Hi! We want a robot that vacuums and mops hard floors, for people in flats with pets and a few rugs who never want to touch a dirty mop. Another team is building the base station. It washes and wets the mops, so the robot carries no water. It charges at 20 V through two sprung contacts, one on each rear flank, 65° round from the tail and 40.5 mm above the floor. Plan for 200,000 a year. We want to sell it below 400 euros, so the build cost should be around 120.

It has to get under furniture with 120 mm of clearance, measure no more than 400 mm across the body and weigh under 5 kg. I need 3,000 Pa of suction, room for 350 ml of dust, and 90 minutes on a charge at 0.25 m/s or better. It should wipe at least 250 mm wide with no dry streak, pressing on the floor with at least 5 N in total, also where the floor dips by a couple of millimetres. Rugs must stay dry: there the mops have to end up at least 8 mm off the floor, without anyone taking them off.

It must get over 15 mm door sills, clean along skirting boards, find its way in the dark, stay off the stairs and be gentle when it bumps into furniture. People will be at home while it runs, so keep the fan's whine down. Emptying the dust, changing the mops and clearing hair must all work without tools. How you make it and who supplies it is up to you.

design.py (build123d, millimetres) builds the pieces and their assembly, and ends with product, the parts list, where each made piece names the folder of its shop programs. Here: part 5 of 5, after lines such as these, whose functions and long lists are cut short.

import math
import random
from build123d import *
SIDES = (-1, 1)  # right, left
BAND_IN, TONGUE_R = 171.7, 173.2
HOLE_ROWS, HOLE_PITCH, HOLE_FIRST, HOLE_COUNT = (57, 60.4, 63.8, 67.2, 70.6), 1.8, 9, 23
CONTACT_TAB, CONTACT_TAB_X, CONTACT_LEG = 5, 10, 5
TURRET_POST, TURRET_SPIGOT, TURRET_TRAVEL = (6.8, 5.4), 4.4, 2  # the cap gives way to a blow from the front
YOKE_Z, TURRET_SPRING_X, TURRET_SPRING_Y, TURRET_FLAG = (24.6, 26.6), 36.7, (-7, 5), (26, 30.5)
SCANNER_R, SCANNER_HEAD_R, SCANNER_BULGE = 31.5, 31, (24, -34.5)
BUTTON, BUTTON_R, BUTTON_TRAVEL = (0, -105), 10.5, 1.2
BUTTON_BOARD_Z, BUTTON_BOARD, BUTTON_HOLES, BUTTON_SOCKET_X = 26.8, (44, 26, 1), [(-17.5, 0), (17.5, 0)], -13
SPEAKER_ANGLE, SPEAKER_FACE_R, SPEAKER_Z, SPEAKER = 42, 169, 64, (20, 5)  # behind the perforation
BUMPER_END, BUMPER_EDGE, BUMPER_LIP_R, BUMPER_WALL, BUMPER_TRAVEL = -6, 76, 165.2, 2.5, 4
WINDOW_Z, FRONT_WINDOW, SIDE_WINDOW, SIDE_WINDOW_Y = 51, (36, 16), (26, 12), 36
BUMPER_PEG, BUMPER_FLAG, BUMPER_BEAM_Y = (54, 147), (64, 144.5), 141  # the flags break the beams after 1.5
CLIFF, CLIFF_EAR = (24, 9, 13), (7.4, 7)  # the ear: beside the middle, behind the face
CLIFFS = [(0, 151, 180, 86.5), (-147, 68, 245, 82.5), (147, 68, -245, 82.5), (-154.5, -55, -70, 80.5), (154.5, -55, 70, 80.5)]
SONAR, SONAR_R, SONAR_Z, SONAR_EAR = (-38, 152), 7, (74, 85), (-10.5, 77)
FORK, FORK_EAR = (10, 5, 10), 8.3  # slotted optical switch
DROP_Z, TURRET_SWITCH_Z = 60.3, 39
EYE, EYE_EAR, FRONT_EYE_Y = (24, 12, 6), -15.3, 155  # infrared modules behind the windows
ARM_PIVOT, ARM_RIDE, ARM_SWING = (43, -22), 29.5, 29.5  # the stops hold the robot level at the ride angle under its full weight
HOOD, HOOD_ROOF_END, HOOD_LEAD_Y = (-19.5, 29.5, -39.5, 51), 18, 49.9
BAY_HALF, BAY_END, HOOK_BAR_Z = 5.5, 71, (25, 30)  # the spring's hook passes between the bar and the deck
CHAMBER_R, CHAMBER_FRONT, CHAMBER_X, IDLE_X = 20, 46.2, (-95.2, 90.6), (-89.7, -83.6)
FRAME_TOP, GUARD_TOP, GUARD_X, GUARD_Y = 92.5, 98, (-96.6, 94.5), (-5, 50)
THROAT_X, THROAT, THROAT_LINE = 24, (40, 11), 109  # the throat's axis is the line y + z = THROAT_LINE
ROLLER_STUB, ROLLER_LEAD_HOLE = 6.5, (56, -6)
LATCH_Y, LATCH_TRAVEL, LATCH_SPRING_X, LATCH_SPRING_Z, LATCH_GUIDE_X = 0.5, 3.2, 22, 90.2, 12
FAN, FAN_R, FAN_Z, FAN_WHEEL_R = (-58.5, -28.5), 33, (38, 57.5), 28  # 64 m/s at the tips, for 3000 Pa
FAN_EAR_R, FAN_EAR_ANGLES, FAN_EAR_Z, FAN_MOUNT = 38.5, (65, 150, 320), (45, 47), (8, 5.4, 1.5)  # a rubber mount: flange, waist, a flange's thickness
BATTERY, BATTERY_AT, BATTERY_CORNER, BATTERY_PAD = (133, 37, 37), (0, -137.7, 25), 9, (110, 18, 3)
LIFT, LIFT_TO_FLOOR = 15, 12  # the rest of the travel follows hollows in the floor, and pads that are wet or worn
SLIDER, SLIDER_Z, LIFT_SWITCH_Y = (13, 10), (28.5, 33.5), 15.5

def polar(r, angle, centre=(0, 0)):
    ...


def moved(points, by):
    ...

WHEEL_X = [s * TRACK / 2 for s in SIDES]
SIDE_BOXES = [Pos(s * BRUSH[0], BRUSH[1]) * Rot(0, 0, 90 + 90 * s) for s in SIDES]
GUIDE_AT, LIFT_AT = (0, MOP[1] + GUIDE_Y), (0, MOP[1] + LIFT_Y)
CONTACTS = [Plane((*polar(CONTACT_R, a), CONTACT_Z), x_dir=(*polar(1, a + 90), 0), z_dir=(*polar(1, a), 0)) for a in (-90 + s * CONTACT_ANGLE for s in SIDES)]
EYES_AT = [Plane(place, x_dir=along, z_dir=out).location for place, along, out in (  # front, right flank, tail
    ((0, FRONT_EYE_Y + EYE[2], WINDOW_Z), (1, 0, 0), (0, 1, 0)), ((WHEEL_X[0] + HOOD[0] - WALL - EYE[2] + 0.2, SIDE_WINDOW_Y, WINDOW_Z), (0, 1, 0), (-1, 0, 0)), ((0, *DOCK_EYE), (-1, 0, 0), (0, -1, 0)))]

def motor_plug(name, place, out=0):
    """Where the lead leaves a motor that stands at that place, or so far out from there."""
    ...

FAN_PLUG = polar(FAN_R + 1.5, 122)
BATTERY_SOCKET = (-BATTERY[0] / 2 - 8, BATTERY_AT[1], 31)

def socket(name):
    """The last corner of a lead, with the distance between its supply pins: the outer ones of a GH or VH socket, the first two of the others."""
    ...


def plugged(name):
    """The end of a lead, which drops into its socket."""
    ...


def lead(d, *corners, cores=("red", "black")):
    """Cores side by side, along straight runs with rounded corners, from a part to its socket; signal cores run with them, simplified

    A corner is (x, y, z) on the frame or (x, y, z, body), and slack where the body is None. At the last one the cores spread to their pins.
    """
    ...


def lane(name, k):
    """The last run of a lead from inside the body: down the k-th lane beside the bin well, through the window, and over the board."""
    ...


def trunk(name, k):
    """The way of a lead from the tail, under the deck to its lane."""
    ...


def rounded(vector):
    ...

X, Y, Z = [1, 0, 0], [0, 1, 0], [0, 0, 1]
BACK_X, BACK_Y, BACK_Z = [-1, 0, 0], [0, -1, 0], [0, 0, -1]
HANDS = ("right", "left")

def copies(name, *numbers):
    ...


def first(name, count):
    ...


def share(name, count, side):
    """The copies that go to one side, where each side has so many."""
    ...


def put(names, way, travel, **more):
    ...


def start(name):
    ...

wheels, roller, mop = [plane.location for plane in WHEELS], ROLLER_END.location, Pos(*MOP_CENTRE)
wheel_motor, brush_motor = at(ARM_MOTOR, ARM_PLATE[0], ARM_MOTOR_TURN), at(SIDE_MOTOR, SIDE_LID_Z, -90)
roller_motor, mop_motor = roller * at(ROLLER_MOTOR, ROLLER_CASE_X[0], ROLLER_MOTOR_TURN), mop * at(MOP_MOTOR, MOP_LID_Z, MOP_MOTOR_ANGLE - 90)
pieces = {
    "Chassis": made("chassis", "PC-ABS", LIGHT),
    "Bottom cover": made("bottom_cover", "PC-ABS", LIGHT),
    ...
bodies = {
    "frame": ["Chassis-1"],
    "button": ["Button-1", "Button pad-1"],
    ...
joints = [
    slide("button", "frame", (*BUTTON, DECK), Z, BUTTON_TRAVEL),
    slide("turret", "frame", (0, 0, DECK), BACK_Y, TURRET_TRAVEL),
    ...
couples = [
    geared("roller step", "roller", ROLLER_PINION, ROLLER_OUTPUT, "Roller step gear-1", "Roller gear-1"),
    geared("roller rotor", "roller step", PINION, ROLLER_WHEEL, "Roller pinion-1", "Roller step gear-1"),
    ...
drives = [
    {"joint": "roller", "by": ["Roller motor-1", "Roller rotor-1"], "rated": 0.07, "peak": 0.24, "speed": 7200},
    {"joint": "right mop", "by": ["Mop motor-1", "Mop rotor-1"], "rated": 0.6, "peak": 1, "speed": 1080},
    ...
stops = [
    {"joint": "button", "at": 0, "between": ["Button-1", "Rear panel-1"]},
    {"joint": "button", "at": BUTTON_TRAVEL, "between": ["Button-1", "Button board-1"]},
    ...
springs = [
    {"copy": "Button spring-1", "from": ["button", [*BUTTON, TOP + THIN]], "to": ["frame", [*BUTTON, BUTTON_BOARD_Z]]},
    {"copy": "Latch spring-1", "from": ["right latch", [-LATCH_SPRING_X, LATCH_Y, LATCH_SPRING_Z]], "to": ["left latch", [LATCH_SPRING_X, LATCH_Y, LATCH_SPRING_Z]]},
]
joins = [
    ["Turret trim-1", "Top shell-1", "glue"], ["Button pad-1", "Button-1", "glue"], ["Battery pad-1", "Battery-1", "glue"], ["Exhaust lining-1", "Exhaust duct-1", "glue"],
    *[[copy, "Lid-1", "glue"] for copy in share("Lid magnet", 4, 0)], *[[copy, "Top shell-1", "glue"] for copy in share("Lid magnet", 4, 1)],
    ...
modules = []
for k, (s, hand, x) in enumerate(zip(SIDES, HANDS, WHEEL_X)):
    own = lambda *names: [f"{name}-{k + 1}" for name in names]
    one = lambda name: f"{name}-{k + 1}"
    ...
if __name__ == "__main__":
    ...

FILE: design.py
    modules += [
        {"group": "roller unit", "steps": [
            start("Roller frame-1"), put(["Drive bearing inner-1", "Drive bearing outer-1"], X, 20), put(["Roller motor-1", "Roller rotor-1"], BACK_X, 60),
            put(first("Roller motor screw", 2), X, 25), put("Roller pinion-1", X, 15), put("Roller gear-1", X, 25), put(["Roller pin-1", "Step pin-1"], X, 25),
            put("Roller step gear-1", X, 15), put("Roller cover-1", X, 20), put(first("Roller screw", 3), X, 20), put("Bellows-1", [0, 0.707, -0.707], 15),
            *[{"put": [copy], "path": [[-s * 8.3, 0, 0], [0, 0, 15]]} for s, copy in zip(SIDES, first("Latch", 2))], put("Latch spring-1", Z, 15), put("Spring cover-1", Z, 10)]},
        {"group": "idle end", "steps": [start("Idle block-1"), put("Idle pin-1", X, 15), put(["Idle bearing inner-1", "Idle bearing outer-1"], X, 15)]},
        {"group": "roller brush", "steps": [start("Roller tube-1"), put("Roller vanes-1", X, 180), put("Drive plug-1", X, 15), put("Idle plug-1", BACK_X, 15), put("@idle end", BACK_X, 15)]},
        {"group": "guard", "steps": [start("Guard-1"), put(["Scraper-1", *first("Glide felt", 2)], Z, 10)]},
        {"group": "mop motor", "steps": [start("Mop lid-1"), put(["Mop motor-1", "Mop rotor-1"], BACK_Z, 30), put(first("Mop motor screw", 2), Z, 15), put("Motor pinion-5", Z, 15)]},
        # Each bearing is pressed by the ring that is tight; the lid then slides over the upper pair
        {"group": "mop gearbox", "steps": [
            start("Mop case-1"), *[put([f"Spindle bearing inner-{n}", f"Spindle bearing outer-{n}"], BACK_Z, 25) for n in (1, 2)], put(first("Timing pin", 2), BACK_Z, 25),
            put(first("Mop spindle", 2), BACK_Z, 50), put(first("Spindle seal", 2), Z, 25), put(first("Spindle gear", 2), BACK_Z, 25),
            *[put([f"Lid bearing inner-{n}", f"Lid bearing outer-{n}"], BACK_Z, 15) for n in (1, 2)], put(first("Idler", 2), BACK_Z, 25),
            put("Timing gear-1", BACK_Z, 25), put("Timing gear-2", BACK_Z, 25), put("@mop motor", BACK_Z, 30), put(first("Mop screw", 7), BACK_Z, 30)]},
        {"group": "slider", "steps": [start("Lift slider-1"), put("Lift nut-1", Z, 10)]},
        {"group": "lift", "steps": [
            start("Lift bracket-1"), put(["Lift motor-1", "Lift screw-1"], Z, 30), put(first("Lift motor screw", 2), BACK_Z, 35), put("@slider", BACK_Z, 15), put("Lift switch-1", BACK_Z, 30)]},
        {"group": "fan", "steps": [
            {"put": ["Fan case-1", "Impeller-1"]}, *[put(copy, rounded((*polar(1, a), 0)), 12) for copy, a in zip(first("Fan mount", 3), FAN_EAR_ANGLES)], put("Fan gasket-1", BACK_Z, 10)]},
        {"group": "exhaust", "steps": [start("Exhaust duct-1"), put("Exhaust lining-1", Z, 45)]},
        {"group": "caster", "steps": [start("Caster fork-1"), put("Caster stem-1", Z, 40), put("Caster wheel-1", Z, 25), put("Caster axle-1", X, 35)]},
        {"group": "band", "steps": [start("Rear band-1"), *[put(copy, rounded(plane.z_dir), 10) for copy, plane in zip(first("Charging contact", 2), CONTACTS)]]},
        {"group": "top", "steps": [
            start("Top shell-1"), put(share("Lid magnet", 4, 1), BACK_Z, 10), put("Turret trim-1", BACK_Z, 10), put("Turret cap-1", BACK_Z, 20),
            put(first("Turret spring", 2), Z, 15), put("Turret yoke-1", Z, 20), put(first("Yoke screw", 3), Z, 25), put("Rear panel-1", BACK_Z, 15), put(first("Panel screw", 3), Z, 25),
            put("Button-1", Z, 20), put("Button pad-1", Z, 20), put("Button spring-1", Z, 20), put("Button board-1", Z, 20), put(first("Button screw", 2), Z, 20)]},
        {"group": "bumper", "steps": [start("Bumper-1"), put("Front window-1", BACK_Y, 15), put("Side window-1", X, 15)]},
        {"group": "strip", "steps": [start("Bumper strip-1"), put("Bumper skirt-1", Z, 10)]},
        {"group": "cover", "steps": [start("Bottom cover-1"), put(first("Nose roller", 2), Z, 15), put("Nose pin-1", X, 22), put("Nose pin-2", BACK_X, 22)]},
        {"group": "filter", "steps": [start("Filter-1"), put("Filter gasket-1", BACK_Y, 10)]},
        {"group": "bin lid", "steps": [start("Bin lid-1"), put("Lid gasket-1", Z, 20)]},
        {"group": "bin", "steps": [start("Bin-1"), put("@filter", BACK_Z, 30), put("@bin lid", BACK_Z, 20), put("Inlet gasket-1", [0, -0.707, 0.707], 10), put("Outlet gasket-1", BACK_Y, 10)]},
        {"group": "lid", "steps": [start("Lid-1"), put(share("Lid magnet", 4, 0), Z, 10)]},
    ]
    order = [
        *modules,
        start("Chassis-1"), put("@caster", Z, 25), put("Stem clip-1", BACK_X, 15),
        # From above; the leads are laid as their parts go in, and their plugs passed through the windows of the board's bay
        put("Guide post-1", BACK_Z, 60), put([*first("Distance sensor", 2), "Dock sensor-1", "Speaker-1", "Turret switch-1"], BACK_Z, 55), put(copies("Sensor screw", 7, 8, 9, 14, 15), BACK_Z, 50),
        *[put(f"@{hand} brush drive", BACK_Z, 75) for hand in HANDS], put(first("Side screw", 6), BACK_Z, 45),
        put("@fan", BACK_Z, 55), put(first("Fan screw", 3), BACK_Z, 40), put("Fan duct-1", BACK_Z, 30), put("@exhaust", BACK_Z, 60), put(first("Exhaust screw", 2), BACK_Z, 25),
        put("@lift", BACK_Z, 60), put(first("Bracket screw", 2), BACK_Z, 40), put(["Scanner base-1", "Scanner head-1"], BACK_Z, 30), put(first("Scanner screw", 3), BACK_Z, 45),
        put("@mop gearbox", BACK_Z, 70), put(first("Mop spring", 2), BACK_Z, 30), put(first("Spring washer", 2), BACK_Z, 15), put(first("Spring screw", 2), BACK_Z, 20),
        put("Battery-1", BACK_Z, 45), put("Battery pad-1", BACK_Z, 10), put("@band", BACK_Z, 60), put(first("Buffer", 2), Y, 15),
        # From below, while the top is still open: the wheels' springs are hooked from both sides
        put([*first("Cliff sensor", 5), "Carpet sensor-1", *first("Drop switch", 2), *first("Bumper switch", 2)], Z, 40), put(copies("Sensor screw", *range(1, 7), *range(10, 14)), Z, 40),
        put(first("Wheel spring", 2), Z, 60), *[put(f"@{hand} wheel module", Z, 60) for hand in HANDS], put("@roller unit", Z, 60),
        put("Main board-1", Z, 30), put(first("Board screw", 4), Z, 25),
        # The button's lead is plugged on its loop, and the top closed. The sockets of the main board stay in reach until the cover goes on
        put("@top", BACK_Z, 60), put(first("Tie screw", 6), Z, 65),
        put(first("Bumper spring", 2), Y, 25), put("@bumper", Y, 190), put("@strip", Z, 20), put(first("Strip screw", 8), Z, 20),
        put("@cover", Z, 60), put(first("Cover screw", 7), Z, 25),
        {"put": ["@roller brush"], "path": [[-5, 0, 0], [0, 0, 45]]},
        put("@guard", Z, 25, aside={"Latch-1": [LATCH_TRAVEL, 0, 0], "Latch-2": [-LATCH_TRAVEL, 0, 0]}),
        *[put(f"@{hand} {name}", Z, 30) for hand in HANDS for name in ("side brush", "mop pad")], put(["Orange cap-1", "Blue cap-1"], Z, 15),
        put("@bin", BACK_Z, 65), put("@lid", BACK_Z, 25),
    ]

    # Rails: PACK, 14.4 V from the battery through a slow 10 A fuse (all drives: 6.1 A rated, 10 A peak). VM, the same behind a 35 A P-FET, feeds all drives and nothing else.
    # DOCK, 20 V 1.5 A from the contacts, feeds a BQ24610 (1.2 A, then 16.8 V; taper cut-off, timer, the pack's thermistor), which needs no controller.
    # +5V, 1.5 A from a TPS5430 that pack or dock feeds; the button, the dock or the controller's HOLD enables it, and switched off the robot draws 60 uA. +3V3, 0.8 A from an AMS1117.
    # Wheel motors, 0.8 A peak, mop motor, 2 A, and fan, 2.1 A, have their own drivers and limits: VM, PWM with a pull-down, and a speed signal. Lift motor, 0.6 A: a DRV8871.
    # Roller motor, 2.8 A peak, and brush motors, 0.6 A: a low-side MOSFET, a freewheel diode, a shunt that tells the controller of a jam, and a resettable fuse each.
    # Scanner: +5V and a serial line. Cliff, carpet, distance and dock sensors and the bumper, turret, drop and lift switches: +3V3, an input and a socket each. Speaker: a PAM8302.
    # The button, and any reset of the controller, clears the flip-flop that holds the P-FET on: VM is cut without firmware, until the controller arms it again.
    terminals, (fan_x, fan_y) = polar(SPEAKER_FACE_R - 2, SPEAKER_ANGLE - 90), moved([FAN_PLUG], FAN)[0]
    front_eye, side_eye, dock_eye = [lambda out, place=place: tuple((place * Pos(EYE[0] / 2 + 2 + out, 0, -4)).position) for place in EYES_AT]
    battery_y, battery_z = socket("battery")[1:3]
    leads = [
        lead(1.8, BATTERY_SOCKET, (-82, *BATTERY_SOCKET[1:]), (-82, -60, 32), (-87, -30, 33), (-87, battery_y - 6, 33), (-87, battery_y - 6, 58), (-82.5, battery_y, 72),
             (-74, battery_y, battery_z), socket("battery")),
        lead(1.2, (fan_x, fan_y, FAN_Z[0] + 3), (fan_x, fan_y, 29), *trunk("fan", 2)[1:]),
        lead(0.7, (BUTTON_SOCKET_X, -92, 25.3), (BUTTON_SOCKET_X, -80, 25.3), (-32, -80, 28), (-32, -114, 32), (-42, -114, 32), (-42, -66, 30), *trunk("button", 3)),
        lead(0.7, (0, LIFT_AT[1] + LIFT_SWITCH_Y + 1.2, 27), (0, -35, 27), (-7, -35, 27), (-20, -44, 28), (-44, -50, 28), *trunk("lift switch", 4)),
        lead(0.7, (-6, LIFT_AT[1] - 2, 73), (-22, LIFT_AT[1] - 2, 73), (-19, -46, 62), (-19, -46, 30), (-44, -52, 30), *trunk("lift", 5)),
        lead(0.7, side_eye(0), side_eye(6), (-149, 60, 40), (-143, 78, 27), (-92, 78, 27), *lane("wall", 7)),
        lead(1, (*motor_plug("mop", mop_motor), "mop lift"), (*motor_plug("mop", mop_motor, 12), None), (86, -76, 36, None), (86, -60, 30, None), *trunk("mop", 0)),
        lead(0.8, (*moved([(12, 0)], SCANNER_BULGE)[0], 35), (56, SCANNER_BULGE[1], 35), (74, -20, 29), *trunk("scanner", 1)[1:]),
        lead(0.7, dock_eye(0), dock_eye(6), (-17, -150, 70), (-17, BATTERY_AT[1], 72), (76, BATTERY_AT[1], 72), (76, BATTERY_AT[1], 29), (84, -110, 29), *trunk("beacon", 2)),
        lead(0.7, (*terminals, SPEAKER_Z - SPEAKER[0] / 2), (*terminals, 31), (88, -102, 31), *trunk("speaker", 3)),
        lead(0.7, (TURRET_FLAG[0], TURRET_FLAG[1], 36), (TURRET_FLAG[0], 42, 36), (46, 42, 28), (83, 42, 28), *lane("turret", 4)),
        lead(1.2, (*motor_plug("roller", roller_motor), "roller float"), (*ROLLER_LEAD_HOLE, 36.5, None), (*ROLLER_LEAD_HOLE, 27), (76, 10, 27), *trunk("roller", 7)[1:]),
        lead(0.7, front_eye(0), (23, 157, WINDOW_Z), (23, 159, 62), (23, 159, 76), (32, 140, 84), *plugged("obstacle")),
        lead(0.7, (0, CLIFFS[0][1], CLIFFS[0][3] - CLIFF[2] - 2), (0, CLIFFS[0][1], 68.4), (7, CLIFFS[0][1], 68.4), (7, 140, 68.4), (16, 137, 84), *plugged("nose cliff")),
        lead(0.7, (*SONAR, SONAR_Z[0]), (*SONAR, 69), (-24, SONAR[1], 69), (-24, 138, 84), *plugged("carpet")),
    ]
    for k, (s, hand, x) in enumerate(zip(SIDES, HANDS, WHEEL_X)):
        plug = motor_plug("wheel", wheels[k] * wheel_motor)
        tab = (CONTACTS[k].location * Pos(-s * CONTACT_TAB_X, -4.6, -CONTACT_LEG)).position
        front_cliff, rear_cliff = [(*cliff[:2], cliff[3] - CLIFF[2] - 2) for cliff in (CLIFFS[1 + k], CLIFFS[3 + k])]
        drop, brush = (x + s * 2, BAY_END - 3), motor_plug("brush", SIDE_BOXES[k] * brush_motor)
        round_hood = [(plug[0], 76.5, 26.5), (-92, 76.5, 26.5)] if s < 0 else [(plug[0], 60, 26.5), (95, 60, 26.5)]
        leads += [
            lead(1.2, (*plug, f"{hand} arm"), (*motor_plug("wheel", wheels[k] * wheel_motor, 10), None), (plug[0], HOOD_LEAD_Y, 72, None), (plug[0], HOOD_LEAD_Y, 52), (plug[0], HOOD_LEAD_Y, 26.5),
                 *round_hood, *lane(f"{hand} wheel", 8)),
            lead(1, brush, (s * 93, *brush[1:]), (s * 90, 87, 25), *lane(f"{hand} brush", 11)),
            lead(1.2, tuple(tab), (tab.X, tab.Y, 30), (s * 118, -70, 30), *trunk("dock plus" if s > 0 else "dock minus", 1 + 4 * k), cores=["red" if s > 0 else "black"]),
            lead(0.7, (s * 61, BUMPER_BEAM_Y - FORK[1] / 2, 70), (s * 61, 134.5, 70), (s * 57, 134.5, 83), *plugged(f"{hand} bumper")),
            lead(0.7, front_cliff, (*front_cliff[:2], 29), (s * 138, 81, 29), (s * 92, 81, 26), *lane(f"{hand} front cliff", 9)),
            lead(0.7, (*drop, DROP_Z), (*drop, 26), (drop[0], 83, 26), (s * 92, 83, 25.5), *lane(f"{hand} drop", 10)),
            lead(0.7, rear_cliff, (*rear_cliff[:2], 30), (s * 146, -48, 30), (s * 110, -48, 30), *trunk(f"{hand} rear cliff", 6))]

    product = {
        "name": "Robot vacuum and mop",
        "yearly": 200000,
        "pieces": pieces, "bodies": bodies, "joins": joins, "joints": joints, "stops": stops, "couples": couples, "drives": drives, "springs": springs,
        "bends": [["Button pad-1", "Button board-1"], *[[copy, "Bumper-1"] for copy in first("Buffer", 2)]],
        "slings": [["Bellows-1", "frame", "roller float"]],
        "cables": [core for cores in leads for core in cores], "order": order,
        "show": [
            {"move": {"button": BUTTON_TRAVEL, "mop lift": LIFT_TO_FLOOR, "right arm": ARM_RIDE, "left arm": ARM_RIDE, "roller float": 5, "scanner": 360}, "seconds": 1.2},
            {"move": {"button": 0, "right wheel": 540, "left wheel": 540, "right mop": 720, "right brush": -1080, "left brush": 1080, "roller": 2160, "scanner": 2160, "fan": 7200, "caster wheel": 1440}, "seconds": 3, "steady": True},
            {"move": {"bumper": BUMPER_TRAVEL, "turret": TURRET_TRAVEL, "right wheel": 420, "left wheel": 660, "caster": 90, "right mop": 960, "right brush": -1440, "left brush": 1440, "roller": 2880, "scanner": 2880, "fan": 9000}, "seconds": 1, "steady": True},
            {"move": {"bumper": 0, "turret": 0, "mop lift": 0, "right arm": 0, "left arm": 0, "roller float": 0, "right mop": 1080, "scanner": 3240}, "seconds": 1.2}],
        "spec": {"grams": 4350, "volts": 14.4, "watts": 88,  # with all drives at their rating; a run averages half of that
                 "flows": [{"of": "air", "bar": 0.03, "in": [THROAT_X, CHAMBER_FRONT - 3, FRAME_TOP], "out": [*rounded(polar(BAND_IN - 3, 233)), HOLE_ROWS[2]]}]},
    }
